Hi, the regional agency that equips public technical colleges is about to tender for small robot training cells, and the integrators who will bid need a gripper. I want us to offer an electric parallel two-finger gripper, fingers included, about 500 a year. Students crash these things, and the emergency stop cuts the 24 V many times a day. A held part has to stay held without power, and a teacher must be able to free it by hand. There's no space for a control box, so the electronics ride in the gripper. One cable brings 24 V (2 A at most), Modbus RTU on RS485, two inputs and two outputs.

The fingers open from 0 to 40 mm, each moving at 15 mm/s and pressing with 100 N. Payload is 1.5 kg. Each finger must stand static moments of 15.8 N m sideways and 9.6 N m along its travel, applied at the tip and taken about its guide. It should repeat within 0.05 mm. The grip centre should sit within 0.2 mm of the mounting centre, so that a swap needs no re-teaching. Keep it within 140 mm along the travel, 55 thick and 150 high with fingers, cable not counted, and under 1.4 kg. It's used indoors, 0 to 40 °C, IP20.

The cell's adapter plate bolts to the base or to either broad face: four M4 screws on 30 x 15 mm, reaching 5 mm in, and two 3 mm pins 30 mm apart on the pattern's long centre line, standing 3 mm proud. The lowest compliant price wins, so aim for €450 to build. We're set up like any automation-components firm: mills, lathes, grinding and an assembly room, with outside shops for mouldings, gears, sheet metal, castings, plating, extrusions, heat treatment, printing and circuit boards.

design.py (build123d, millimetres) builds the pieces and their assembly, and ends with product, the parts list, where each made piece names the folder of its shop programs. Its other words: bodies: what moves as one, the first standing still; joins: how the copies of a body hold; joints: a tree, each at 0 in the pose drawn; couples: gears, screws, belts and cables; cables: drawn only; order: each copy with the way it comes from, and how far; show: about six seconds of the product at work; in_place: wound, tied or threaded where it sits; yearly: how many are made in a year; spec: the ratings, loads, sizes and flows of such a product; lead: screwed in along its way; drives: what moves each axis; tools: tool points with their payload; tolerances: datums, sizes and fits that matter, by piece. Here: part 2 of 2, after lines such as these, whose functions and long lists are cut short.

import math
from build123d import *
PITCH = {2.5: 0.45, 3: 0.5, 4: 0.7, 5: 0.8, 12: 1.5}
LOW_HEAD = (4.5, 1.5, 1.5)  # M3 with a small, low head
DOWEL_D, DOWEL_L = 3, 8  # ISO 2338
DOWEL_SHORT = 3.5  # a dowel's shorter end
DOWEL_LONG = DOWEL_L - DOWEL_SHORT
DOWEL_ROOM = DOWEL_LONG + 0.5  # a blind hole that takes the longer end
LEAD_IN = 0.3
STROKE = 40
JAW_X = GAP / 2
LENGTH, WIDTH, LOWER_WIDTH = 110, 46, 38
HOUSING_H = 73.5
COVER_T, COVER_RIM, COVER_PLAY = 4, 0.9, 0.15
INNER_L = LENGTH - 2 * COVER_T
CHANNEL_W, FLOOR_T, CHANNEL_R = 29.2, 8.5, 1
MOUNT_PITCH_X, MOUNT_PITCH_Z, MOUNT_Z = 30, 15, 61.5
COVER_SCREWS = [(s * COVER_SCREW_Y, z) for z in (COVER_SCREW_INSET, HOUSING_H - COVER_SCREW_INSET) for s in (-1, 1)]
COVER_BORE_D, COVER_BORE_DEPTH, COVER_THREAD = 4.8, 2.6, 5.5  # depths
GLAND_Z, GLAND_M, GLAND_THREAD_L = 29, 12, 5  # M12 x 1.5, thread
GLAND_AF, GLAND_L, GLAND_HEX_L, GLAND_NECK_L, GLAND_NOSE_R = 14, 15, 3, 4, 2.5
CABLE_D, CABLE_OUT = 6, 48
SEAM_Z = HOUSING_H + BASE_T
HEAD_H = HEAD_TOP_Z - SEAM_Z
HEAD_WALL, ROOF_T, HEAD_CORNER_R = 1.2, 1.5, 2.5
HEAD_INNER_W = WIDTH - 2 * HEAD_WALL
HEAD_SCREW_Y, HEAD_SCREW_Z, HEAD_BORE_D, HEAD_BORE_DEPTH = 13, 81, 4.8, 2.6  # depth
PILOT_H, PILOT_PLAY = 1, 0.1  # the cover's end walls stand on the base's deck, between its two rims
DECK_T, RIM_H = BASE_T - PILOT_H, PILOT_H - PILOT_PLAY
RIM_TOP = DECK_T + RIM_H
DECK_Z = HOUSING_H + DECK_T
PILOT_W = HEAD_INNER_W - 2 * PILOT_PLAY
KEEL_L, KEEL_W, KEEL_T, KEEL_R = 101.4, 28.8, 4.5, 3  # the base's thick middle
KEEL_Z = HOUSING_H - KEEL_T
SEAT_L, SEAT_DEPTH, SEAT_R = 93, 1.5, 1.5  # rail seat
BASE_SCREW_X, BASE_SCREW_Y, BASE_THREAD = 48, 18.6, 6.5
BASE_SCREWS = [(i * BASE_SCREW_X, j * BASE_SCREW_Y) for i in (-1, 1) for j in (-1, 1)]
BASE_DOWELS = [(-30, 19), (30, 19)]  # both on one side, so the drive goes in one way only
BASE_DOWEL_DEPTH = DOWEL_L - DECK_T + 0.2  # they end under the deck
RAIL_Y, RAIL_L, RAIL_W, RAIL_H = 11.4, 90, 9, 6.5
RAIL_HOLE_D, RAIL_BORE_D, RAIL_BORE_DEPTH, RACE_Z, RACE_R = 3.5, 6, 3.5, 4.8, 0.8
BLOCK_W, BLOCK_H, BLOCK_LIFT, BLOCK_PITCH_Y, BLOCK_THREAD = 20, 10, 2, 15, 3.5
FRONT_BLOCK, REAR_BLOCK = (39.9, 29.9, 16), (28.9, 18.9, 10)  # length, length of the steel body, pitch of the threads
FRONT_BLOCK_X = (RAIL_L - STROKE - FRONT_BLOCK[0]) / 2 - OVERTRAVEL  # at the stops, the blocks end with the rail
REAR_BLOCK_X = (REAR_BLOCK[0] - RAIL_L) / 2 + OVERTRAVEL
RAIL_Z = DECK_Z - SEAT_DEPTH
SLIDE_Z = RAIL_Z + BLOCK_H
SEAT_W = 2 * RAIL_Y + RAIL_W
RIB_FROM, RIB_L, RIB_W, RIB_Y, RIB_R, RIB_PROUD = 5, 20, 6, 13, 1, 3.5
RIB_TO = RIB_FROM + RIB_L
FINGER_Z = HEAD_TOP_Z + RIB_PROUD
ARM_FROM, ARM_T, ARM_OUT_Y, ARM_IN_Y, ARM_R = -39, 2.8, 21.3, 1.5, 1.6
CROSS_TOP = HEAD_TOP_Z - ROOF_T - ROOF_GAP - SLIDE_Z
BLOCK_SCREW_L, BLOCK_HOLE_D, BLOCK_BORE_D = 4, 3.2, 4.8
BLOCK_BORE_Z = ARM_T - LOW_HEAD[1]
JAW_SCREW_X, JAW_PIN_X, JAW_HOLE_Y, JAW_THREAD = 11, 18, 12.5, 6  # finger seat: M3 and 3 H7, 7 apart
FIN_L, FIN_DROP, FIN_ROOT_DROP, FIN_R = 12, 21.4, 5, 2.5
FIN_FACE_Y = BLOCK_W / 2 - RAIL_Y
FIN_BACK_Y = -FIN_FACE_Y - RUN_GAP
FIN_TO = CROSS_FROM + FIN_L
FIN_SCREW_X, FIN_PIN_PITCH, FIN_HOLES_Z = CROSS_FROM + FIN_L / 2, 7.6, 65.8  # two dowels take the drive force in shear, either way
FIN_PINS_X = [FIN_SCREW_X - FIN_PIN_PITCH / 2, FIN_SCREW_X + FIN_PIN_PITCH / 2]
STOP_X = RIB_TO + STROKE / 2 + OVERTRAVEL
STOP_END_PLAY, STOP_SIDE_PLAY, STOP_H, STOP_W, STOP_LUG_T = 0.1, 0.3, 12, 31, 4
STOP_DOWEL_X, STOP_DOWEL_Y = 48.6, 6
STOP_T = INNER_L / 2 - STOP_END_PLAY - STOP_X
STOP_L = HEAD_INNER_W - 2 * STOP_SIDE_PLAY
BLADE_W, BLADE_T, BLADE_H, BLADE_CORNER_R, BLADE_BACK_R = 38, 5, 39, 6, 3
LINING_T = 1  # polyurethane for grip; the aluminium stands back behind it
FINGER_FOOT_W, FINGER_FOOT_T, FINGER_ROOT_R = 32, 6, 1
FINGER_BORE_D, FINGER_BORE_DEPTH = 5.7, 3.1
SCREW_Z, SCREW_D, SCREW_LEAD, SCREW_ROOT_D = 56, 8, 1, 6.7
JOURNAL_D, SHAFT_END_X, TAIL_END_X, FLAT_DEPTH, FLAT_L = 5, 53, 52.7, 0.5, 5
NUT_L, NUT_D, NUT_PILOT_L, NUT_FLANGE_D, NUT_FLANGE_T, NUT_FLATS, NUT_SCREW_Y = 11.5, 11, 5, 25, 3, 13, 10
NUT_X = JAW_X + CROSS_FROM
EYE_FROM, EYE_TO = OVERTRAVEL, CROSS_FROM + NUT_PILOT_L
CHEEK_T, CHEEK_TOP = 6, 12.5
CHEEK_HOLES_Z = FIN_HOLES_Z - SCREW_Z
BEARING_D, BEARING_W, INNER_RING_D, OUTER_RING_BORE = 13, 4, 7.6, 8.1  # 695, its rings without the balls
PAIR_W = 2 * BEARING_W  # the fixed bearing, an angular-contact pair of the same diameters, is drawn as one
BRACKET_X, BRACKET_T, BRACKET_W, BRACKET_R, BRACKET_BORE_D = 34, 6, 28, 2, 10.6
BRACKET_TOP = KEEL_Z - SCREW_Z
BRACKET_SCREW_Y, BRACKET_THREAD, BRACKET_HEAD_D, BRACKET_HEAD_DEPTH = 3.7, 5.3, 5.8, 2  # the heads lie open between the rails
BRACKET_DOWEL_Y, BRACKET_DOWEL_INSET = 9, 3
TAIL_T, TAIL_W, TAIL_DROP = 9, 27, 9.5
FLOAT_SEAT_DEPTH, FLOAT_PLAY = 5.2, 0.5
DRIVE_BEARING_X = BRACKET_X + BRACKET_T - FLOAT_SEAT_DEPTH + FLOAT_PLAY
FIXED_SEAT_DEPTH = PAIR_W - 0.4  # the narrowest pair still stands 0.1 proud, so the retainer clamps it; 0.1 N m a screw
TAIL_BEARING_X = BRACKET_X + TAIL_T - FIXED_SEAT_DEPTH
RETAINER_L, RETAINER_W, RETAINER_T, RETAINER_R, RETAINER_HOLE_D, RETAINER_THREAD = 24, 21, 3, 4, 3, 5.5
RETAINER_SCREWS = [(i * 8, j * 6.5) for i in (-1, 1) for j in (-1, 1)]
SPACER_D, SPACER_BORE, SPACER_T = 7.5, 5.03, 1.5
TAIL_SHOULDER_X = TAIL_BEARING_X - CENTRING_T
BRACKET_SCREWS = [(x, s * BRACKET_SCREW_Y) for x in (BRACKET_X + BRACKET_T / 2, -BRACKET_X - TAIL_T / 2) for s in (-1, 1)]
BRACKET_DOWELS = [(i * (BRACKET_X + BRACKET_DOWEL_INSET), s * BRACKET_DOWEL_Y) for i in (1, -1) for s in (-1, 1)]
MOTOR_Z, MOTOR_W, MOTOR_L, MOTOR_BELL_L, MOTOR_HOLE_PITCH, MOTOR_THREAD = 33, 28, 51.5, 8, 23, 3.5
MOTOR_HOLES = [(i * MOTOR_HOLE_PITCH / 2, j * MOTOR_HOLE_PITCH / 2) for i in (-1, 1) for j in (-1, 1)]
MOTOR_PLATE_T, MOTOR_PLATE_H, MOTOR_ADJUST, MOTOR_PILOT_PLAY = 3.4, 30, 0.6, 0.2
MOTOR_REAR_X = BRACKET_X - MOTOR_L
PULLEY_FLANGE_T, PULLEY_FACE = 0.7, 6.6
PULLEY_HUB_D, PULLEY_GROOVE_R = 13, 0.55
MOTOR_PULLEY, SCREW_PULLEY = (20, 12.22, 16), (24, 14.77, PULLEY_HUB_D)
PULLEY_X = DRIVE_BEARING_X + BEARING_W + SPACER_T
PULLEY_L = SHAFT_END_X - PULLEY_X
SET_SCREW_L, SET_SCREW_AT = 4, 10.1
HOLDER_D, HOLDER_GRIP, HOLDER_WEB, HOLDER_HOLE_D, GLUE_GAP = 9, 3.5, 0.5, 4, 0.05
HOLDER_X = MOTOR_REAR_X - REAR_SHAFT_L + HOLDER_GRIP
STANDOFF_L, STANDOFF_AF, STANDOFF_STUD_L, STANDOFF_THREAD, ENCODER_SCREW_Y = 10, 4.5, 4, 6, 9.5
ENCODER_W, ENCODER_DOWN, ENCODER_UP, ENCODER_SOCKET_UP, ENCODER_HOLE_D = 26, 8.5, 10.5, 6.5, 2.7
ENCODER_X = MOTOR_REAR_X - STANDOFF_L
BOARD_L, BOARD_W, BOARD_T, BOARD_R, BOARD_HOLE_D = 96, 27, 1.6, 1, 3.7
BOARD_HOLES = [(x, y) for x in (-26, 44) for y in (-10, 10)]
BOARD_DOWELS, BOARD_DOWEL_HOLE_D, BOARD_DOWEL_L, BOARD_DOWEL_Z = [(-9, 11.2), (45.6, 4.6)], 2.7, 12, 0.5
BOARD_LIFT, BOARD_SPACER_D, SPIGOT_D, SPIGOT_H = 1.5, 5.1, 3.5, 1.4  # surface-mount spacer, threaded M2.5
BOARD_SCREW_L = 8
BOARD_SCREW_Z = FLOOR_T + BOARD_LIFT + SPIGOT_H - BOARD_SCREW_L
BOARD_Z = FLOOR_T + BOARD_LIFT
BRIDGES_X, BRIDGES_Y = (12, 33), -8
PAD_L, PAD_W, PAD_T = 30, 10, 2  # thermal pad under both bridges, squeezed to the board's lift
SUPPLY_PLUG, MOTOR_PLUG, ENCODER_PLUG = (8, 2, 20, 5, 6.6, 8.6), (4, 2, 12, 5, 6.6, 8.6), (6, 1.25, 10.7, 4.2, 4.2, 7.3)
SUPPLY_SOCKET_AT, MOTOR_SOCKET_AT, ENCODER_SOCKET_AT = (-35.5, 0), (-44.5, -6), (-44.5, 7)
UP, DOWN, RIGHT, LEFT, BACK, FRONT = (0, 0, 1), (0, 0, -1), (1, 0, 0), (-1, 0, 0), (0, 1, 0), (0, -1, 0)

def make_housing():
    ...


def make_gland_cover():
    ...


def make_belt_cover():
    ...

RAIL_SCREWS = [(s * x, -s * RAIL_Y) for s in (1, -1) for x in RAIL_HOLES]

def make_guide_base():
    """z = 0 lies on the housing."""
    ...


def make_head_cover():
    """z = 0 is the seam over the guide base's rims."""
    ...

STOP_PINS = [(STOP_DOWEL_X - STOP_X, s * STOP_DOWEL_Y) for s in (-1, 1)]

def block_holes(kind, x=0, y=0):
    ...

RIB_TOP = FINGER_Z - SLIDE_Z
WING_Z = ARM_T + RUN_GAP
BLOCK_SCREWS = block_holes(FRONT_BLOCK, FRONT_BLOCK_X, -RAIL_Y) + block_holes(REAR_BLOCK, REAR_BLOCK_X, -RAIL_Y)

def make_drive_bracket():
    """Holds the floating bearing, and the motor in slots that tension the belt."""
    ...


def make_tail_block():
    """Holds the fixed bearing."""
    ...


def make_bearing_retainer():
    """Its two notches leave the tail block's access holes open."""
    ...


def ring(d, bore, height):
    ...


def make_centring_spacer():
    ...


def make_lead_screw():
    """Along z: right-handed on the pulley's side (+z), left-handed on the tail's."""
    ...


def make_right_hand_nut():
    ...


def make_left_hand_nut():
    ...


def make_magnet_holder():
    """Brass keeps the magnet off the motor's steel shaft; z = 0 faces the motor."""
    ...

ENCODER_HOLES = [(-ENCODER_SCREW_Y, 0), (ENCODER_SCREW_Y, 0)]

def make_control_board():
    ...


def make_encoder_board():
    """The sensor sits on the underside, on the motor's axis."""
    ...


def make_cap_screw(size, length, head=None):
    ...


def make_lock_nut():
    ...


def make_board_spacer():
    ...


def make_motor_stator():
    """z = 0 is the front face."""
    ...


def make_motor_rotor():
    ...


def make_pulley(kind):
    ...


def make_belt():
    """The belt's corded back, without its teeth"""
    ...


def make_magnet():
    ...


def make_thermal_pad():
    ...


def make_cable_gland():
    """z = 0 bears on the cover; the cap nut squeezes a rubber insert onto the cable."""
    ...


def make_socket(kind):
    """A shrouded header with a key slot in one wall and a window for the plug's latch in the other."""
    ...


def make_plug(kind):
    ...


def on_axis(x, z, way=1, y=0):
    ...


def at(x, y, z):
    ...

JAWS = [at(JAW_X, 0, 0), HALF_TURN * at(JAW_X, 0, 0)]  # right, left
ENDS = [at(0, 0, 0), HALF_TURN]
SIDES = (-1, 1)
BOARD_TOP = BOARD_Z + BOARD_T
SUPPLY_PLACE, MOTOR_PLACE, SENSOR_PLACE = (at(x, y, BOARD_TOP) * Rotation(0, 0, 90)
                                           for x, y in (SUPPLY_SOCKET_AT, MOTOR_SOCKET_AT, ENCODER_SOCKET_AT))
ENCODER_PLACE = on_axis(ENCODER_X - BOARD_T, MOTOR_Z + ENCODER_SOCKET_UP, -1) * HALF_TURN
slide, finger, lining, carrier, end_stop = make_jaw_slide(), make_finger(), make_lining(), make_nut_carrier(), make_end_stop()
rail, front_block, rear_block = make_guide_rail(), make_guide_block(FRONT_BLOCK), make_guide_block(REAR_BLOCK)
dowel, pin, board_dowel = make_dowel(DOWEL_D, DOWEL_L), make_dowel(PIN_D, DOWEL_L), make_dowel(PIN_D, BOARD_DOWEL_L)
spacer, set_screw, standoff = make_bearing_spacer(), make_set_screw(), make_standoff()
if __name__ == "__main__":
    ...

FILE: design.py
    m25x6, m25x8, m3x8, m3x12 = make_cap_screw(2.5, 6), make_cap_screw(2.5, 8), make_cap_screw(3, 8), make_cap_screw(3, 12)
    block_screw = make_cap_screw(3, BLOCK_SCREW_L, LOW_HEAD)
    board_spacer, board_screw = make_board_spacer(), make_cap_screw(2.5, BOARD_SCREW_L)
    encoder_socket, encoder_plug = make_socket(ENCODER_PLUG), make_plug(ENCODER_PLUG)
    drive_bearing, fixed_bearing = on_axis(DRIVE_BEARING_X, SCREW_Z), on_axis(-TAIL_BEARING_X, SCREW_Z, -1)
    pulley_places = [on_axis(PULLEY_X, SCREW_Z), on_axis(PULLEY_X, MOTOR_Z)]
    set_screw_place = on_axis(JOURNAL_D / 2 - FLAT_DEPTH + SET_SCREW_L, SET_SCREW_AT)
    tail_face = -TAIL_BEARING_X - PAIR_W
    assembly = Compound(children=[
        at(0, 0, 0) * make_housing(),  # Housing-1
        on_axis(-INNER_L / 2, 0, -1) * make_gland_cover(),  # Gland cover-1
        on_axis(INNER_L / 2, 0) * make_belt_cover(),  # Belt cover-1
        *[e * on_axis(LENGTH / 2 - COVER_BORE_DEPTH, z, y=y) * m25x6 for e in ENDS for y, z in COVER_SCREWS],  # Cover screw
        on_axis(-LENGTH / 2, GLAND_Z, -1) * make_cable_gland(),  # Cable gland-1
        at(0, 0, HOUSING_H) * make_guide_base(),  # Guide base-1
        *[at(x, y, HOUSING_H - BASE_DOWEL_DEPTH) * dowel for x, y in BASE_DOWELS],  # Base dowel
        *[at(x, y, DECK_Z + STOP_LUG_T) * m3x12 for x, y in BASE_SCREWS],  # Base screw
        *[e * at(STOP_X, 0, DECK_Z) * end_stop for e in ENDS],  # End stop
        *[e * at(STOP_DOWEL_X, s * STOP_DOWEL_Y, DECK_Z + DOWEL_ROOM - DOWEL_L) * pin for e in ENDS for s in SIDES],  # Stop dowel
        at(0, 0, SEAM_Z) * make_head_cover(),  # Head cover-1
        *[e * on_axis(LENGTH / 2 - HEAD_BORE_DEPTH, HEAD_SCREW_Z, y=s * HEAD_SCREW_Y) * m25x6 for e in ENDS for s in SIDES],  # Head screw
        *[e * at(0, -RAIL_Y, RAIL_Z) * rail for e in ENDS],  # Guide rail
        *[at(x, y, RAIL_Z + RAIL_H - RAIL_BORE_DEPTH) * m3x8 for x, y in RAIL_SCREWS],  # Rail screw
        *[j * at(FRONT_BLOCK_X, -RAIL_Y, RAIL_Z) * front_block for j in JAWS],  # Guide block
        *[j * at(REAR_BLOCK_X, -RAIL_Y, RAIL_Z) * rear_block for j in JAWS],  # Rear guide block
        *[j * at(0, 0, SLIDE_Z) * slide for j in JAWS],  # Jaw slide
        *[j * at(x, y, SLIDE_Z + BLOCK_BORE_Z) * block_screw for j in JAWS for x, y in BLOCK_SCREWS],  # Block screw
        *[j * at(0, 0, FINGER_Z) * finger for j in JAWS],  # Finger
        *[j * at(0, 0, FINGER_Z) * lining for j in JAWS],  # Lining
        *[j * at(JAW_PIN_X, s * JAW_HOLE_Y, FINGER_Z - DOWEL_LONG) * dowel for j in JAWS for s in SIDES],  # Finger dowel
        *[j * at(JAW_SCREW_X, s * JAW_HOLE_Y, FINGER_Z + FINGER_FOOT_T - FINGER_BORE_DEPTH) * m3x8 for j in JAWS for s in SIDES],  # Finger screw
        *[j * at(0, 0, SCREW_Z) * carrier for j in JAWS],  # Nut carrier
        *[j * at(x, FIN_BACK_Y, FIN_HOLES_Z) * Rotation(90, 0, 0) * pin for j in JAWS for x in FIN_PINS_X],  # Carrier dowel
        *[j * at(FIN_SCREW_X, FIN_BACK_Y, FIN_HOLES_Z) * Rotation(-90, 0, 0) * m3x8 for j in JAWS],  # Carrier screw
        on_axis(NUT_X, SCREW_Z) * make_right_hand_nut(),  # Right-hand nut-1
        on_axis(-NUT_X, SCREW_Z, -1) * make_left_hand_nut(),  # Left-hand nut-1
        *[e * on_axis(NUT_X + NUT_PILOT_L + NUT_FLANGE_T, SCREW_Z, y=s * NUT_SCREW_Y) * m25x8 for e in ENDS for s in SIDES],  # Flange screw
        on_axis(0, SCREW_Z) * make_lead_screw(),  # Lead screw-1
        on_axis(BRACKET_X, SCREW_Z) * make_drive_bracket(),  # Drive bracket-1
        on_axis(-BRACKET_X, SCREW_Z, -1) * make_tail_block(),  # Tail block-1
        *[at(x, y, KEEL_Z - DOWEL_SHORT) * dowel for x, y in BRACKET_DOWELS],  # Bracket dowel
        *[at(x, y, RAIL_Z - BRACKET_HEAD_DEPTH) * m3x8 for x, y in BRACKET_SCREWS],  # Bracket screw
        drive_bearing * ring(INNER_RING_D, JOURNAL_D, BEARING_W),  # Bearing inner ring-1
        drive_bearing * ring(BEARING_D, OUTER_RING_BORE, BEARING_W),  # Bearing outer ring-1
        fixed_bearing * ring(INNER_RING_D, JOURNAL_D, PAIR_W),  # Fixed bearing inner ring-1
        fixed_bearing * ring(BEARING_D, OUTER_RING_BORE, PAIR_W),  # Fixed bearing outer ring-1
        *[place * at(0, 0, z) * spacer for place, z in ((drive_bearing, BEARING_W), (fixed_bearing, PAIR_W))],  # Bearing spacer
        on_axis(-TAIL_SHOULDER_X, SCREW_Z, -1) * make_centring_spacer(),  # Centring spacer-1
        on_axis(tail_face, SCREW_Z, -1) * make_bearing_retainer(),  # Bearing retainer-1
        *[on_axis(tail_face - RETAINER_T, SCREW_Z + z, -1, y) * m25x8 for y, z in RETAINER_SCREWS],  # Retainer screw
        on_axis(tail_face - SPACER_T, SCREW_Z, -1) * make_lock_nut(),  # Lock nut-1
        on_axis(BRACKET_X, MOTOR_Z) * make_motor_stator(),  # Motor stator-1
        on_axis(BRACKET_X, MOTOR_Z) * make_motor_rotor(),  # Motor rotor-1
        *[on_axis(BRACKET_X + MOTOR_PLATE_T, MOTOR_Z + z, y=y) * m25x6 for y, z in MOTOR_HOLES],  # Motor screw
        pulley_places[0] * make_pulley(SCREW_PULLEY),  # Screw pulley-1
        pulley_places[1] * make_pulley(MOTOR_PULLEY),  # Motor pulley-1
        *[place * set_screw_place * set_screw for place in pulley_places],  # Set screw
        on_axis(PULLEY_X + PULLEY_FLANGE_T + PULLEY_FACE / 2, MOTOR_Z) * make_belt(),  # Belt-1
        on_axis(HOLDER_X, MOTOR_Z, -1) * make_magnet_holder(),  # Magnet holder-1
        on_axis(HOLDER_X - HOLDER_GRIP - HOLDER_WEB, MOTOR_Z, -1) * make_magnet(),  # Encoder magnet-1
        *[on_axis(MOTOR_REAR_X, MOTOR_Z, -1, y) * standoff for y, _ in ENCODER_HOLES],  # Standoff
        on_axis(ENCODER_X, MOTOR_Z, -1) * make_encoder_board(),  # Encoder board-1
        *[on_axis(ENCODER_X - BOARD_T, MOTOR_Z, -1, y) * m25x6 for y, _ in ENCODER_HOLES],  # Encoder screw
        at(0, 0, BOARD_Z) * make_control_board(),  # Control board-1
        *[at(x, y, BOARD_DOWEL_Z) * board_dowel for x, y in BOARD_DOWELS],  # Board dowel
        *[at(x, y, FLOOR_T) * board_spacer for x, y in BOARD_HOLES],  # Board spacer
        *[at(x, y, BOARD_SCREW_Z) * Rotation(180, 0, 0) * board_screw for x, y in BOARD_HOLES],  # Board screw
        at(sum(BRIDGES_X) / 2, BRIDGES_Y, BOARD_Z - PAD_T) * make_thermal_pad(),  # Thermal pad-1
        SUPPLY_PLACE * make_socket(SUPPLY_PLUG),  # Supply socket-1
        SUPPLY_PLACE * make_plug(SUPPLY_PLUG),  # Supply plug-1
        MOTOR_PLACE * make_socket(MOTOR_PLUG),  # Motor socket-1
        MOTOR_PLACE * make_plug(MOTOR_PLUG),  # Motor plug-1
        *[place * encoder_socket for place in (SENSOR_PLACE, ENCODER_PLACE)],  # Encoder socket
        *[place * encoder_plug for place in (SENSOR_PLACE, ENCODER_PLACE)],  # Encoder plug
    ])


# ---------------------------------------------------------------- product


def copies(name, first, last):
    return [f"{name}-{k}" for k in range(first, last + 1)]


def jaw_copies(k, nut):
    """All that moves with jaw k."""
    each = {"Jaw slide": 1, "Guide block": 1, "Rear guide block": 1, "Block screw": 8, "Finger": 1, "Lining": 1, "Finger dowel": 2, "Finger screw": 2,
            "Nut carrier": 1, "Carrier dowel": 2, "Carrier screw": 1, "Flange screw": 2}
    return [nut, *(copy for name, n in each.items() for copy in copies(name, n * (k - 1) + 1, n * k))]


def thread(size, start, end, male=False):
    return {"male": male, "d": size, "pitch": PITCH[size], "from": start, "to": end}


def put(what, way, travel=30):
    return {"put": [what] if isinstance(what, str) else what, "from": way, "travel": travel}


def group(name, *steps):
    return {"group": name, "steps": list(steps)}


def first(copy):
    return {"put": [copy]}


def poles(kind):
    """Each contact's distance from the middle of its plug."""
    return [(k - (kind[0] - 1) / 2) * kind[1] for k in range(kind[0])]


def wire(d, colour, *points):
    return {"d": d, "finish": f"{colour} plastic", "through": [["frame", list(point), list(way)] for point, way in points]}


JACKET_END_X = -LENGTH / 2 + GLAND_THREAD_L + 1
LEAD_Z, BEND = MOTOR_Z + 12.2, 6
CORE_RING = [(2 * math.sin(math.radians(a)), 2 * math.cos(math.radians(a))) for a in (-112, -68, -158, -22, 22, 158, 68, 112)]
supply_cores = [wire(1.2, colour, ((JACKET_END_X, y0, GLAND_Z + z0), RIGHT),
                     ((SUPPLY_SOCKET_AT[0], y, BOARD_TOP + SUPPLY_PLUG[5]), DOWN))
                for y, (y0, z0), colour in zip(poles(SUPPLY_PLUG), CORE_RING,
                                               ("red", "black", "green", "yellow", "white", "grey", "brown", "blue"))]
motor_leads = [wire(1.1, colour, ((MOTOR_REAR_X, MOTOR_SOCKET_AT[1] + y, LEAD_Z), LEFT),
                    ((MOTOR_SOCKET_AT[0] + BEND, MOTOR_SOCKET_AT[1] + y, LEAD_Z), LEFT),
                    ((MOTOR_SOCKET_AT[0], MOTOR_SOCKET_AT[1] + y, LEAD_Z - BEND), DOWN),
                    ((MOTOR_SOCKET_AT[0], MOTOR_SOCKET_AT[1] + y, BOARD_TOP + MOTOR_PLUG[5]), DOWN))
               for y, colour in zip(poles(MOTOR_PLUG), ("black", "green", "red", "blue"))]
encoder_leads = [wire(0.8, colour, ((ENCODER_X - BOARD_T - ENCODER_PLUG[5], y, MOTOR_Z + ENCODER_SOCKET_UP), LEFT),
                      ((ENCODER_SOCKET_AT[0], ENCODER_SOCKET_AT[1] + y, GLAND_Z), DOWN),
                      ((ENCODER_SOCKET_AT[0], ENCODER_SOCKET_AT[1] + y, BOARD_TOP + ENCODER_PLUG[5]), DOWN))
                 for y, colour in zip(poles(ENCODER_PLUG), ("red", "black", "white", "yellow", "green", "blue"))]


def fit(point, position=0.02):
    return {"at": point, "size": "H7", "position": position, "ra": 0.8}


def faces(band, *points):
    """Plane faces that are held to plus or minus band."""
    return [{"at": list(point), "place": band} for point in points]


def limits(*features, datums=None):
    return {"general": "ISO 2768-mK", **({"datums": datums} if datums else {}), "features": list(features)}


def bearing_plate_limits(thickness, seat_depth):
    dowels = [[s * BRACKET_DOWEL_Y, BRACKET_TOP - 1, BRACKET_DOWEL_INSET] for s in SIDES]
    return limits(*map(fit, dowels), fit([0, 0, thickness - seat_depth / 2], 0.03),
                  *faces(0.05, (0, BEARING_D / 2 - 0.5, thickness - seat_depth), (0, BRACKET_TOP - 2, thickness)),
                  datums=[[0, BRACKET_TOP, thickness / 2], *dowels])


def cover_sides(inset):
    """(y, z) on the sides and the bottom of an end cover, or of its recess."""
    return [*((s * (width / 2 - inset), z) for s in SIDES for width, z in ((LOWER_WIDTH, GLAND_Z), (WIDTH, SCREW_Z))), (0, inset)]


BASE_PINS = [[x, y, DECK_T / 2] for x, y in BASE_DOWELS]
FINGER_PINS = [[JAW_PIN_X, s * JAW_HOLE_Y, 1] for s in SIDES]
STOP_PIN_HOLES = [[x, y, 1] for x, y in STOP_PINS]
CHEEK_PINS = [[x, FIN_FACE_Y - 1, CHEEK_HOLES_Z] for x in FIN_PINS_X]

SILVER, GREY = "#d4d5d6 anodised aluminium", "#9b9b9b anodised aluminium"
MOTOR = "closed-loop stepper motor NEMA 11, 28 x 51.5, 24 V 1.5 A, 0.19 N m, shafts cut to order, 19 and 4 long"
FIXED_BEARING = "angular-contact ball bearing pair for lead screws 5 x 13 x 8, MTA05-13 DF, preloaded"
JAW_RANGE = [-JAW_X, STROKE / 2 - JAW_X]
FACE_X = JAW_X + LINING_T  # the fingers' aluminium, which takes the forces through the linings
TIP_LEVER = FINGER_Z + BLADE_H - RAIL_Z - RACE_Z

product = {
    "name": "Electric parallel two-finger gripper",
    "yearly": 500,
    "pieces": {
        "Housing": {"folder": "housing", "material": "aluminium 6063-T6", "finish": SILVER},
        "Gland cover": {"folder": "gland_cover", "material": "aluminium 6061-T6", "finish": SILVER},
        "Belt cover": {"folder": "belt_cover", "material": "aluminium 6061-T6", "finish": SILVER},
        "Guide base": {"folder": "guide_base", "material": "aluminium 6061-T6", "finish": GREY},
        "Head cover": {"folder": "head_cover", "material": "aluminium 6061-T6", "finish": GREY},
        "End stop": {"folder": "end_stop", "material": "stainless steel 303", "finish": "stainless steel"},
        "Jaw slide": {"folder": "jaw_slide", "material": "stainless steel 420", "finish": "#8f8f8d matt steel"},  # cast, tempered
        "Finger": {"folder": "finger", "material": "aluminium 6061-T6", "finish": "#ebebe9 anodised aluminium"},
        "Nut carrier": {"folder": "nut_carrier", "material": "stainless steel 303", "finish": "stainless steel"},
        "Right-hand nut": {"folder": "right_hand_nut", "material": "phosphor bronze", "finish": "bronze"},
        "Left-hand nut": {"folder": "left_hand_nut", "material": "phosphor bronze", "finish": "bronze"},
        "Lead screw": {"folder": "lead_screw", "material": "stainless steel 303", "finish": "stainless steel"},
        "Drive bracket": {"folder": "drive_bracket", "material": "aluminium 6061-T6", "finish": SILVER},
        "Tail block": {"folder": "tail_block", "material": "aluminium 6061-T6", "finish": SILVER},
        "Bearing retainer": {"folder": "bearing_retainer", "material": "stainless steel 304", "finish": "stainless steel"},
        "Bearing spacer": {"folder": "bearing_spacer", "material": "stainless steel 303", "finish": "stainless steel"},
        "Centring spacer": {"folder": "centring_spacer", "material": "stainless steel 303", "finish": "stainless steel"},
        "Magnet holder": {"folder": "magnet_holder", "material": "brass C360", "finish": "brass"},
        "Control board": {"folder": "control_board", "material": "FR4", "finish": "green"},
        "Encoder board": {"folder": "encoder_board", "material": "FR4", "finish": "green"},
        "Motor stator": {"bought": MOTOR, "material": "steel", "finish": "black paint", "grams": 150, "threads": [
            *(thread(2.5, [x, y, 0], [x, y, -MOTOR_THREAD]) for x, y in MOTOR_HOLES),
            *(thread(2.5, [x, y, -MOTOR_L], [x, y, STANDOFF_STUD_L + 1 - MOTOR_L]) for x, y in ENCODER_HOLES)]},
        "Motor rotor": {"bought": MOTOR, "material": "steel", "finish": "steel", "grams": 50},
        "Guide rail": {"bought": "miniature profile rail MGN9, 90 long", "material": "stainless steel", "finish": "steel", "grams": 34},
        **{name: {"bought": f"ball guide block {code}, light preload", "material": "stainless steel", "finish": "steel", "grams": grams,
                  "threads": [thread(3, [x, y, BLOCK_H], [x, y, BLOCK_H - BLOCK_THREAD]) for x, y in block_holes(kind)]}
           for name, code, kind, grams in (("Guide block", "MGN9H", FRONT_BLOCK, 26), ("Rear guide block", "MGN9C", REAR_BLOCK, 16))},
        **{name: {"bought": f"timing pulley GT2, {kind[0]} teeth, {form}, bore 5, hub cut to order, {PULLEY_L:g} overall",
                  "material": "aluminium", "finish": "aluminium", "grams": 4,
                  "threads": [thread(3, [PULLEY_HUB_D / 2, 0, SET_SCREW_AT], [JOURNAL_D / 2, 0, SET_SCREW_AT])]}
           for name, kind, form in (("Motor pulley", MOTOR_PULLEY, "two flanges"), ("Screw pulley", SCREW_PULLEY, "no flanges"))},
        "Belt": {"bought": "toothed belt GT2, 90 long, 6 wide", "material": "rubber", "finish": "black rubber", "grams": 1},
        "Bearing inner ring": {"bought": "BEARING 695"},
        "Bearing outer ring": {"bought": "BEARING 695"},
        "Fixed bearing inner ring": {"bought": FIXED_BEARING, "material": "steel", "finish": "steel", "grams": 1.5},
        "Fixed bearing outer ring": {"bought": FIXED_BEARING, "material": "steel", "finish": "steel", "grams": 3.3},
        "Encoder magnet": {"bought": "MAGNET 6x2.5"},  # magnetised across its diameter
        "Lining": {"bought": "polyurethane sheet 1 thick, 90 Shore A, cut to order, 38 x 39 with two corners of radius 6",
                   "material": "polyurethane rubber", "finish": "black rubber", "grams": 1.8},
        "Cable gland": {"bought": "cable gland M12 x 1.5 for 3 to 6.5 cable, nickel-plated brass", "material": "brass",
                        "finish": "nickel", "grams": 13, "threads": [thread(GLAND_M, [0, 0, 0], [0, 0, -GLAND_THREAD_L], True)]},
        "Thermal pad": {"bought": "thermal gap pad 30 x 10 x 2, 3 W/mK, adhesive on one side", "material": "silicone", "finish": "blue rubber", "grams": 2},
        "Board spacer": {"bought": "threaded surface-mount spacer WA-SMSI M2.5, 1.5 high", "material": "steel", "finish": "tin", "grams": 0.2,
                         "threads": [thread(2.5, [0, 0, 0], [0, 0, BOARD_LIFT + SPIGOT_H])]},
        "Standoff": {"bought": "hexagon standoff M2.5 x 10, male and female", "material": "brass", "finish": "brass", "grams": 1.3,
                     "threads": [thread(2.5, [0, 0, 0], [0, 0, -STANDOFF_STUD_L], True),
                                 thread(2.5, [0, 0, STANDOFF_L], [0, 0, STANDOFF_L - STANDOFF_THREAD])]},
        "Supply socket": {"bought": "header JST PH B8B-PH-SM4-TB, 2 A", "material": "PA6", "finish": "ivory plastic", "grams": 0.8},
        "Supply plug": {"bought": "crimp plug JST PHR-8, 2 A", "material": "PA6", "finish": "white plastic", "grams": 0.5},
        "Motor socket": {"bought": "header JST PH B4B-PH-SM4-TB, 2 A", "material": "PA6", "finish": "ivory plastic", "grams": 0.5},
        "Motor plug": {"bought": "crimp plug JST PHR-4, 2 A", "material": "PA6", "finish": "white plastic", "grams": 0.3},
        "Encoder socket": {"bought": "header JST GH BM06B-GHS-TBT", "material": "PA6", "finish": "ivory plastic", "grams": 0.3},
        "Encoder plug": {"bought": "crimp plug JST GHR-06V-S", "material": "PA6", "finish": "white plastic", "grams": 0.2},
        # Set screws and all screws inside are set with medium thread lock
        "Lock nut": {"bought": "ISO7040 M5"},
        "Set screw": {"bought": "ISO4026 M3x4"},
        "Head screw": {"bought": "ISO4762 M2.5x6", "finish": "blackened steel"},
        "Block screw": {"bought": "socket screw M3 x 4 with a small, low head, 4.5 x 1.5", "material": "steel", "finish": "blackened steel",
                        "grams": 0.3, "threads": [thread(3, [0, 0, 0], [0, 0, -BLOCK_SCREW_L], True)]},
        "Base screw": {"bought": "ISO4762 M3x12"},
        **{f"{use} screw": {"bought": "ISO4762 M2.5x6", "finish": "stainless steel"} for use in ("Cover", "Motor", "Encoder")},
        **{f"{use} screw": {"bought": "ISO4762 M2.5x8"} for use in ("Flange", "Retainer", "Board")},
        **{f"{use} screw": {"bought": "ISO4762 M3x8", "finish": "stainless steel"} for use in ("Finger", "Bracket", "Carrier")},  # 1 N m
        "Rail screw": {"bought": "ISO4762 M3x8"},  # class 12.9, 1.5 N m
        **{f"{use} dowel": {"bought": "ISO2338 3x8"} for use in ("Base", "Finger", "Bracket")},
        **{f"{use} dowel": {"bought": "ISO2338 2.5x8"} for use in ("Stop", "Carrier")},
        "Board dowel": {"bought": "ISO2338 2.5x12"},
    },
    "bodies": {
        "frame": ["Housing-1"],
        "right jaw": jaw_copies(1, "Right-hand nut-1"),
        "left jaw": jaw_copies(2, "Left-hand nut-1"),
        "spindle": ["Lead screw-1", "Lock nut-1", "Screw pulley-1", "Set screw-1", "Bearing inner ring-1", "Fixed bearing inner ring-1",
                    *copies("Bearing spacer", 1, 2), "Centring spacer-1"],
        "rotor": ["Motor rotor-1", "Motor pulley-1", "Set screw-2", "Magnet holder-1", "Encoder magnet-1"],
    },
    "joins": [
        *([pin, "Housing-1", "press"] for pin in copies("Base dowel", 1, 2) + copies("Board dowel", 1, 2)),
        *([f"Stop dowel-{k}", f"End stop-{(k + 1) // 2}", "press"] for k in range(1, 5)),
        *([f"Finger dowel-{k}", f"Finger-{(k + 1) // 2}", "press"] for k in range(1, 5)),
        *([f"Carrier dowel-{k}", f"Nut carrier-{(k + 1) // 2}", "press"] for k in range(1, 5)),
        *([pin, "Drive bracket-1", "press"] for pin in copies("Bracket dowel", 1, 2)),
        *([pin, "Tail block-1", "press"] for pin in copies("Bracket dowel", 3, 4)),
        ["Magnet holder-1", "Motor rotor-1", "glue"], ["Encoder magnet-1", "Magnet holder-1", "glue"],
        *([part, "Control board-1", "solder"] for part in ("Supply socket-1", "Motor socket-1", "Encoder socket-1",
                                                           *copies("Board spacer", 1, 4))),
        ["Encoder socket-2", "Encoder board-1", "solder"], ["Thermal pad-1", "Control board-1", "glue"],
        *([f"Lining-{k}", f"Finger-{k}", "glue"] for k in (1, 2)),
        ["Supply plug-1", "Supply socket-1", "snap"], ["Motor plug-1", "Motor socket-1", "snap"],
        *([f"Encoder plug-{k}", f"Encoder socket-{k}", "snap"] for k in (1, 2)),
    ],
    "joints": [
        {"name": "grip", "type": "slide", "on": "frame", "moves": "right jaw", "at": [JAW_X, -RAIL_Y, RAIL_Z + RACE_Z],
         "axis": RIGHT, "range": JAW_RANGE},
        {"name": "left jaw", "type": "slide", "on": "frame", "moves": "left jaw", "at": [-JAW_X, RAIL_Y, RAIL_Z + RACE_Z],
         "axis": LEFT, "range": JAW_RANGE},
        {"name": "spindle", "type": "hinge", "on": "frame", "moves": "spindle", "at": [0, 0, SCREW_Z], "axis": RIGHT},
        {"name": "rotor", "type": "hinge", "on": "frame", "moves": "rotor", "at": [BRACKET_X, 0, MOTOR_Z], "axis": RIGHT},
    ],
    "couples": [
        {"follows": "spindle", "drive": "grip", "ratio": -360 / SCREW_LEAD, "between": ["Lead screw-1", "Right-hand nut-1"]},
        {"follows": "left jaw", "drive": "spindle", "ratio": -SCREW_LEAD / 360, "between": ["Left-hand nut-1", "Lead screw-1"],
         "left": True},
        {"follows": "rotor", "drive": "spindle", "between": ["Motor pulley-1", "Screw pulley-1"], "belt": "Belt-1"},
    ],
    # Forces are for both jaws together. Through the belt (20 : 24, efficiency 0.95) and the greased screw (0.25), 240 N asks
    # 0.13 N m of the motor at 1080 rpm, and 290 N asks 0.16 N m at a crawl. The controller limits the current to 100 N a finger.
    "drives": [{"joint": "grip", "by": ["Motor stator-1", "Motor rotor-1"], "rated": 240, "peak": 290, "speed": 15, "brake": False}],
    "tools": [{"on": "Finger-1", "at": [FACE_X, 0, FINGER_Z + 25], "payload_kg": 1.5}],
    # Supply: 24 V, 2 A peak, from the robot cell by two cores of the eight-core cable to J1, then 2 A slow fuse, diode and surge clamp.
    #   The cell's stop circuit cuts this rail; the screw then holds the part. As the rail falls, the controller brakes the motor
    #   and writes its turn count to flash on the stored charge, so it starts again without homing.
    # Logic: 3.3 V, 0.12 A, from the step-down regulator on the control board.
    # Motor: two windings of 1.5 A, each on its own bridge and shunt, by four leads from J2.
    # Encoder: 3.3 V and SPI, by six leads from J3 to the encoder board, pin to like pin.
    # Bus and signals: RS485 A and B to the transceiver, two inputs to optocouplers and two outputs from short-circuit-proof
    #   low-side switches, by the other six cores. All share the supply's 0 V, which meets the case only through 1 Mohm and 4.7 nF.
    "cables": [
        {"d": CABLE_D, "finish": "black rubber", "through": [["frame", [-LENGTH / 2 - CABLE_OUT, 0, GLAND_Z], RIGHT],
                                                            ["frame", [JACKET_END_X, 0, GLAND_Z], RIGHT]]},
        *supply_cores, *motor_leads, *encoder_leads,
    ],
    "order": [
        group("control unit", first("Control board-1"), put(["Supply socket-1", "Motor socket-1", "Encoder socket-1"], UP),
              put(copies("Board spacer", 1, 4), DOWN), put("Thermal pad-1", DOWN)),
        *(group(f"{side} nut", first(f"Nut carrier-{k}"), put(f"{side.title()}-hand nut-1", way))
          for k, side, way in ((1, "right", RIGHT), (2, "left", LEFT))),
        group("drive end", first("Drive bracket-1"), put(copies("Bracket dowel", 1, 2), UP),
              put(["Bearing outer ring-1", "Bearing inner ring-1"], RIGHT)),
        group("tail end", first("Tail block-1"), put(copies("Bracket dowel", 3, 4), UP),
              put(["Fixed bearing outer ring-1", "Fixed bearing inner ring-1"], LEFT), put("Bearing retainer-1", LEFT),
              put(copies("Retainer screw", 1, 4), LEFT)),
        group("spindle", first("Lead screw-1"),
              {**put("@right nut", RIGHT, 36), "lead": SCREW_LEAD, "at": [0, 0, SCREW_Z]},
              {**put("@left nut", LEFT, 36), "lead": -SCREW_LEAD, "at": [0, 0, SCREW_Z]},
              put("@drive end", RIGHT), put("Centring spacer-1", LEFT), put("@tail end", LEFT), put("Bearing spacer-2", LEFT),
              put("Lock nut-1", LEFT)),
        group("encoder", first("Encoder board-1"), put("Encoder socket-2", LEFT)),
        group("motor", {"put": ["Motor stator-1", "Motor rotor-1"]}, put("Magnet holder-1", LEFT), put("Encoder magnet-1", LEFT),
              put(copies("Standoff", 1, 2), LEFT), put("@encoder", LEFT), put(copies("Encoder screw", 1, 2), LEFT),
              put("Encoder plug-2", LEFT)),
        *(group(f"stop {k}", first(f"End stop-{k}"), put(copies("Stop dowel", 2 * k - 1, 2 * k), DOWN)) for k in (1, 2)),
        *(group(f"finger {k}", first(f"Finger-{k}"), put(f"Lining-{k}", way), put(copies("Finger dowel", 2 * k - 1, 2 * k), DOWN))
          for k, way in ((1, LEFT), (2, RIGHT))),
        group("belt drive", first("Motor pulley-1"), {"put": ["Belt-1"], "in_place": "opened"}),
        # Each carrier rests on an anvil while its dowels are pressed. The flange screws follow, through the access holes, so the nuts
        # line up with the screw. The motor lies in a cradle at the top of its slots while the slack belt slides on; a weight of
        # 30 N then draws the cradle down, which sets the belt's tension, and the motor screws go in.
        group("drive", first("Guide base-1"), put("@spindle", DOWN), put(copies("Bracket screw", 1, 4), UP),
              put(copies("Guide rail", 1, 2), UP), put(copies("Rail screw", 1, 10), UP),
              put("Rear guide block-1", RIGHT, 80), put("Guide block-1", RIGHT, 50),
              put("Rear guide block-2", LEFT, 80), put("Guide block-2", LEFT, 50),
              put("Jaw slide-1", UP, 35), {"put": ["Jaw slide-2"], "path": [[-1.5, 0, 0], [0, 0, 35]]}, put(copies("Block screw", 1, 16), UP),
              put(copies("Carrier dowel", 1, 2), BACK), put(copies("Carrier dowel", 3, 4), FRONT),
              put("Carrier screw-1", BACK), put("Carrier screw-2", FRONT),
              put(copies("Flange screw", 1, 2), RIGHT, 40), put(copies("Flange screw", 3, 4), LEFT, 40),
              put("Bearing spacer-1", RIGHT), put("Screw pulley-1", RIGHT), put("Set screw-1", BACK),
              {"put": ["@motor"], "path": [[-3, 0, 0], [0, 0, -3], [-18, 0, 0], [0, 0, -30]]}, put("@belt drive", RIGHT), put("Set screw-2", BACK),
              put(copies("Motor screw", 1, 4), RIGHT)),

        first("Housing-1"), put(copies("Base dowel", 1, 2), UP), put(copies("Board dowel", 1, 2), DOWN),
        {"put": ["@control unit"], "path": [[0, 0, 6], [-105, 0, 0]]}, put(copies("Board screw", 1, 4), DOWN),
        put("@drive", UP, 60), put(["@stop 1", "@stop 2"], UP), put(copies("Base screw", 1, 4), UP),
        *({"put": [plug], "path": [[0, 0, 8], [-30, 0, 0]]} for plug in ("Supply plug-1", "Motor plug-1", "Encoder plug-1")),
        put("Gland cover-1", LEFT), put(copies("Cover screw", 5, 8), LEFT), put("Cable gland-1", LEFT),
        put("Belt cover-1", RIGHT), put(copies("Cover screw", 1, 4), RIGHT),
        put("Head cover-1", UP), put(copies("Head screw", 1, 2), RIGHT), put(copies("Head screw", 3, 4), LEFT),
        put(["@finger 1", "@finger 2"], UP), put(copies("Finger screw", 1, 4), UP, 45),
    ],
    "tolerances": {
        "Housing": limits(*(fit([x, y, HOUSING_H - 1]) for x, y in BASE_DOWELS), *(fit([x, y, 1], 0.05) for x, y in BOARD_DOWELS),
                          fit([-MOUNT_PITCH_X / 2, 0, 1], 0.05),
                          *(fit([-MOUNT_PITCH_X / 2, s * (WIDTH / 2 - 1), MOUNT_Z], 0.05) for s in SIDES),
                          *faces(0.05, *((s * (LENGTH - COVER_T) / 2, y, z) for s in SIDES for y, z in cover_sides(COVER_RIM)))),
        **{name: limits(*faces(0.05, *((y, z, COVER_T / 2) for y, z in cover_sides(COVER_RIM + COVER_PLAY))))
           for name in ("Gland cover", "Belt cover")},
        "Guide base": limits(*map(fit, BASE_PINS), *(fit([x, y, -1]) for x, y in BRACKET_DOWELS),
                             *(fit([i * STOP_DOWEL_X, j * STOP_DOWEL_Y, 1]) for i in SIDES for j in SIDES),
                             *faces(0.03, (10, RAIL_Y, DECK_T - SEAT_DEPTH), (10, RAIL_Y, -KEEL_T),
                                    *((0, s * SEAT_W / 2, DECK_T - SEAT_DEPTH / 2) for s in SIDES),
                                    *((0, s * HEAD_INNER_W / 2, DECK_T + RIM_H / 2) for s in SIDES)),
                             *faces(0.04, (0, BASE_SCREW_Y, DECK_T), *((0, s * (WIDTH - HEAD_WALL) / 2, RIM_TOP) for s in SIDES)),
                             datums=[[0, BASE_SCREW_Y, 0], *BASE_PINS]),
        "Head cover": limits(*faces(0.03, *((s * INNER_L / 2, 0, HEAD_H / 2) for s in SIDES),
                                    *((i * (LENGTH - COVER_T) / 2, j * PILOT_W / 2, -LEAD_IN) for i in SIDES for j in SIDES)),
                             *faces(0.1, (0, 0, HEAD_H - ROOF_T), *((0, s * HEAD_INNER_W / 2, HEAD_H / 2) for s in SIDES)),
                             *faces(0.04, *((0, s * (WIDTH - HEAD_WALL) / 2, 0) for s in SIDES)),
                             datums=[[(LENGTH - COVER_T) / 2, 0, -PILOT_H], [(LENGTH - COVER_T) / 2, PILOT_W / 2, -LEAD_IN], [INNER_L / 2, 0, 1]]),
        "End stop": limits(*map(fit, STOP_PIN_HOLES), *faces(0.03, (STOP_T, 0, STOP_H / 2)),
                           *faces(0.1, *((1, s * STOP_L / 2, 1) for s in SIDES)), datums=[[STOP_T / 2, 0, 0], *STOP_PIN_HOLES]),
        "Drive bracket": bearing_plate_limits(BRACKET_T, FLOAT_SEAT_DEPTH),
        "Tail block": bearing_plate_limits(TAIL_T, FIXED_SEAT_DEPTH),
        "Jaw slide": limits(*(fit([x, y, RIB_TOP - 1]) for x, y, _ in FINGER_PINS), *(fit([x, 0, FIN_HOLES_Z - SLIDE_Z]) for x in FIN_PINS_X),
                            *faces(0.1, (ARM_FROM / 2, -RAIL_Y, ARM_T), (FIN_TO, RAIL_Y, WING_Z), (RIB_FROM, 0, CROSS_TOP),
                                   (FIN_SCREW_X, FIN_BACK_Y, -FIN_ROOT_DROP), (0, -ARM_OUT_Y, 1), (ARM_FROM / 2, -ARM_IN_Y, 1)),
                            datums=[[0, -RAIL_Y, 0], [FIN_SCREW_X, FIN_FACE_Y, -FIN_ROOT_DROP], [RIB_TO, 0, 1]]),
        "Nut carrier": limits(*map(fit, CHEEK_PINS), {"at": [EYE_TO - 1, 0, 0], "size": "H9", "position": 0.1},
                              *faces(0.05, (EYE_TO, NUT_SCREW_Y, -5)), datums=[[EYE_TO, FIN_FACE_Y, CHEEK_TOP - 0.5], *CHEEK_PINS]),
        "Lead screw": limits(*({"at": [0, 0, z], "d": JOURNAL_D, "size": size, "position": 0.01, "ra": 0.4}
                               for z, size in ((DRIVE_BEARING_X + BEARING_W / 2, "js6"), (-TAIL_BEARING_X - PAIR_W / 2, "h6")))),
        "Finger": limits(*map(fit, FINGER_PINS), datums=[[BLADE_T, 0, 0], *FINGER_PINS]),
    },
    "show": [{"move": {"grip": JAW_RANGE[0]}, "seconds": 1.6}, {"move": {"grip": JAW_RANGE[1]}, "seconds": 1.7},
             {"move": {"grip": -10}, "seconds": 1.4}, {"move": {"grip": 0}, "seconds": 1.3}],
    "spec": {
        "size": [LENGTH + GLAND_L, WIDTH, FINGER_Z + BLADE_H],
        "grams": 1258,
        "volts": 24, "watts": 48, "ip": 20, "celsius": [0, 40],
        "loads": [{"on": "Finger-1", "newtons": 100, "way": RIGHT, "at": [FACE_X, 0, FINGER_Z + 30]},
                  {"on": "Finger-2", "newtons": 100, "way": LEFT, "at": [-FACE_X, 0, FINGER_Z + 30]},
                  # The rated 15.8 N m in roll and 9.6 N m in pitch, as forces at the fingers' tips
                  {"on": "Finger-1", "newtons": round(15800 / TIP_LEVER), "way": BACK, "at": [FACE_X, 0, FINGER_Z + BLADE_H]},
                  {"on": "Finger-2", "newtons": round(9600 / TIP_LEVER), "way": RIGHT, "at": [-FACE_X, 0, FINGER_Z + BLADE_H]}],
    },
}
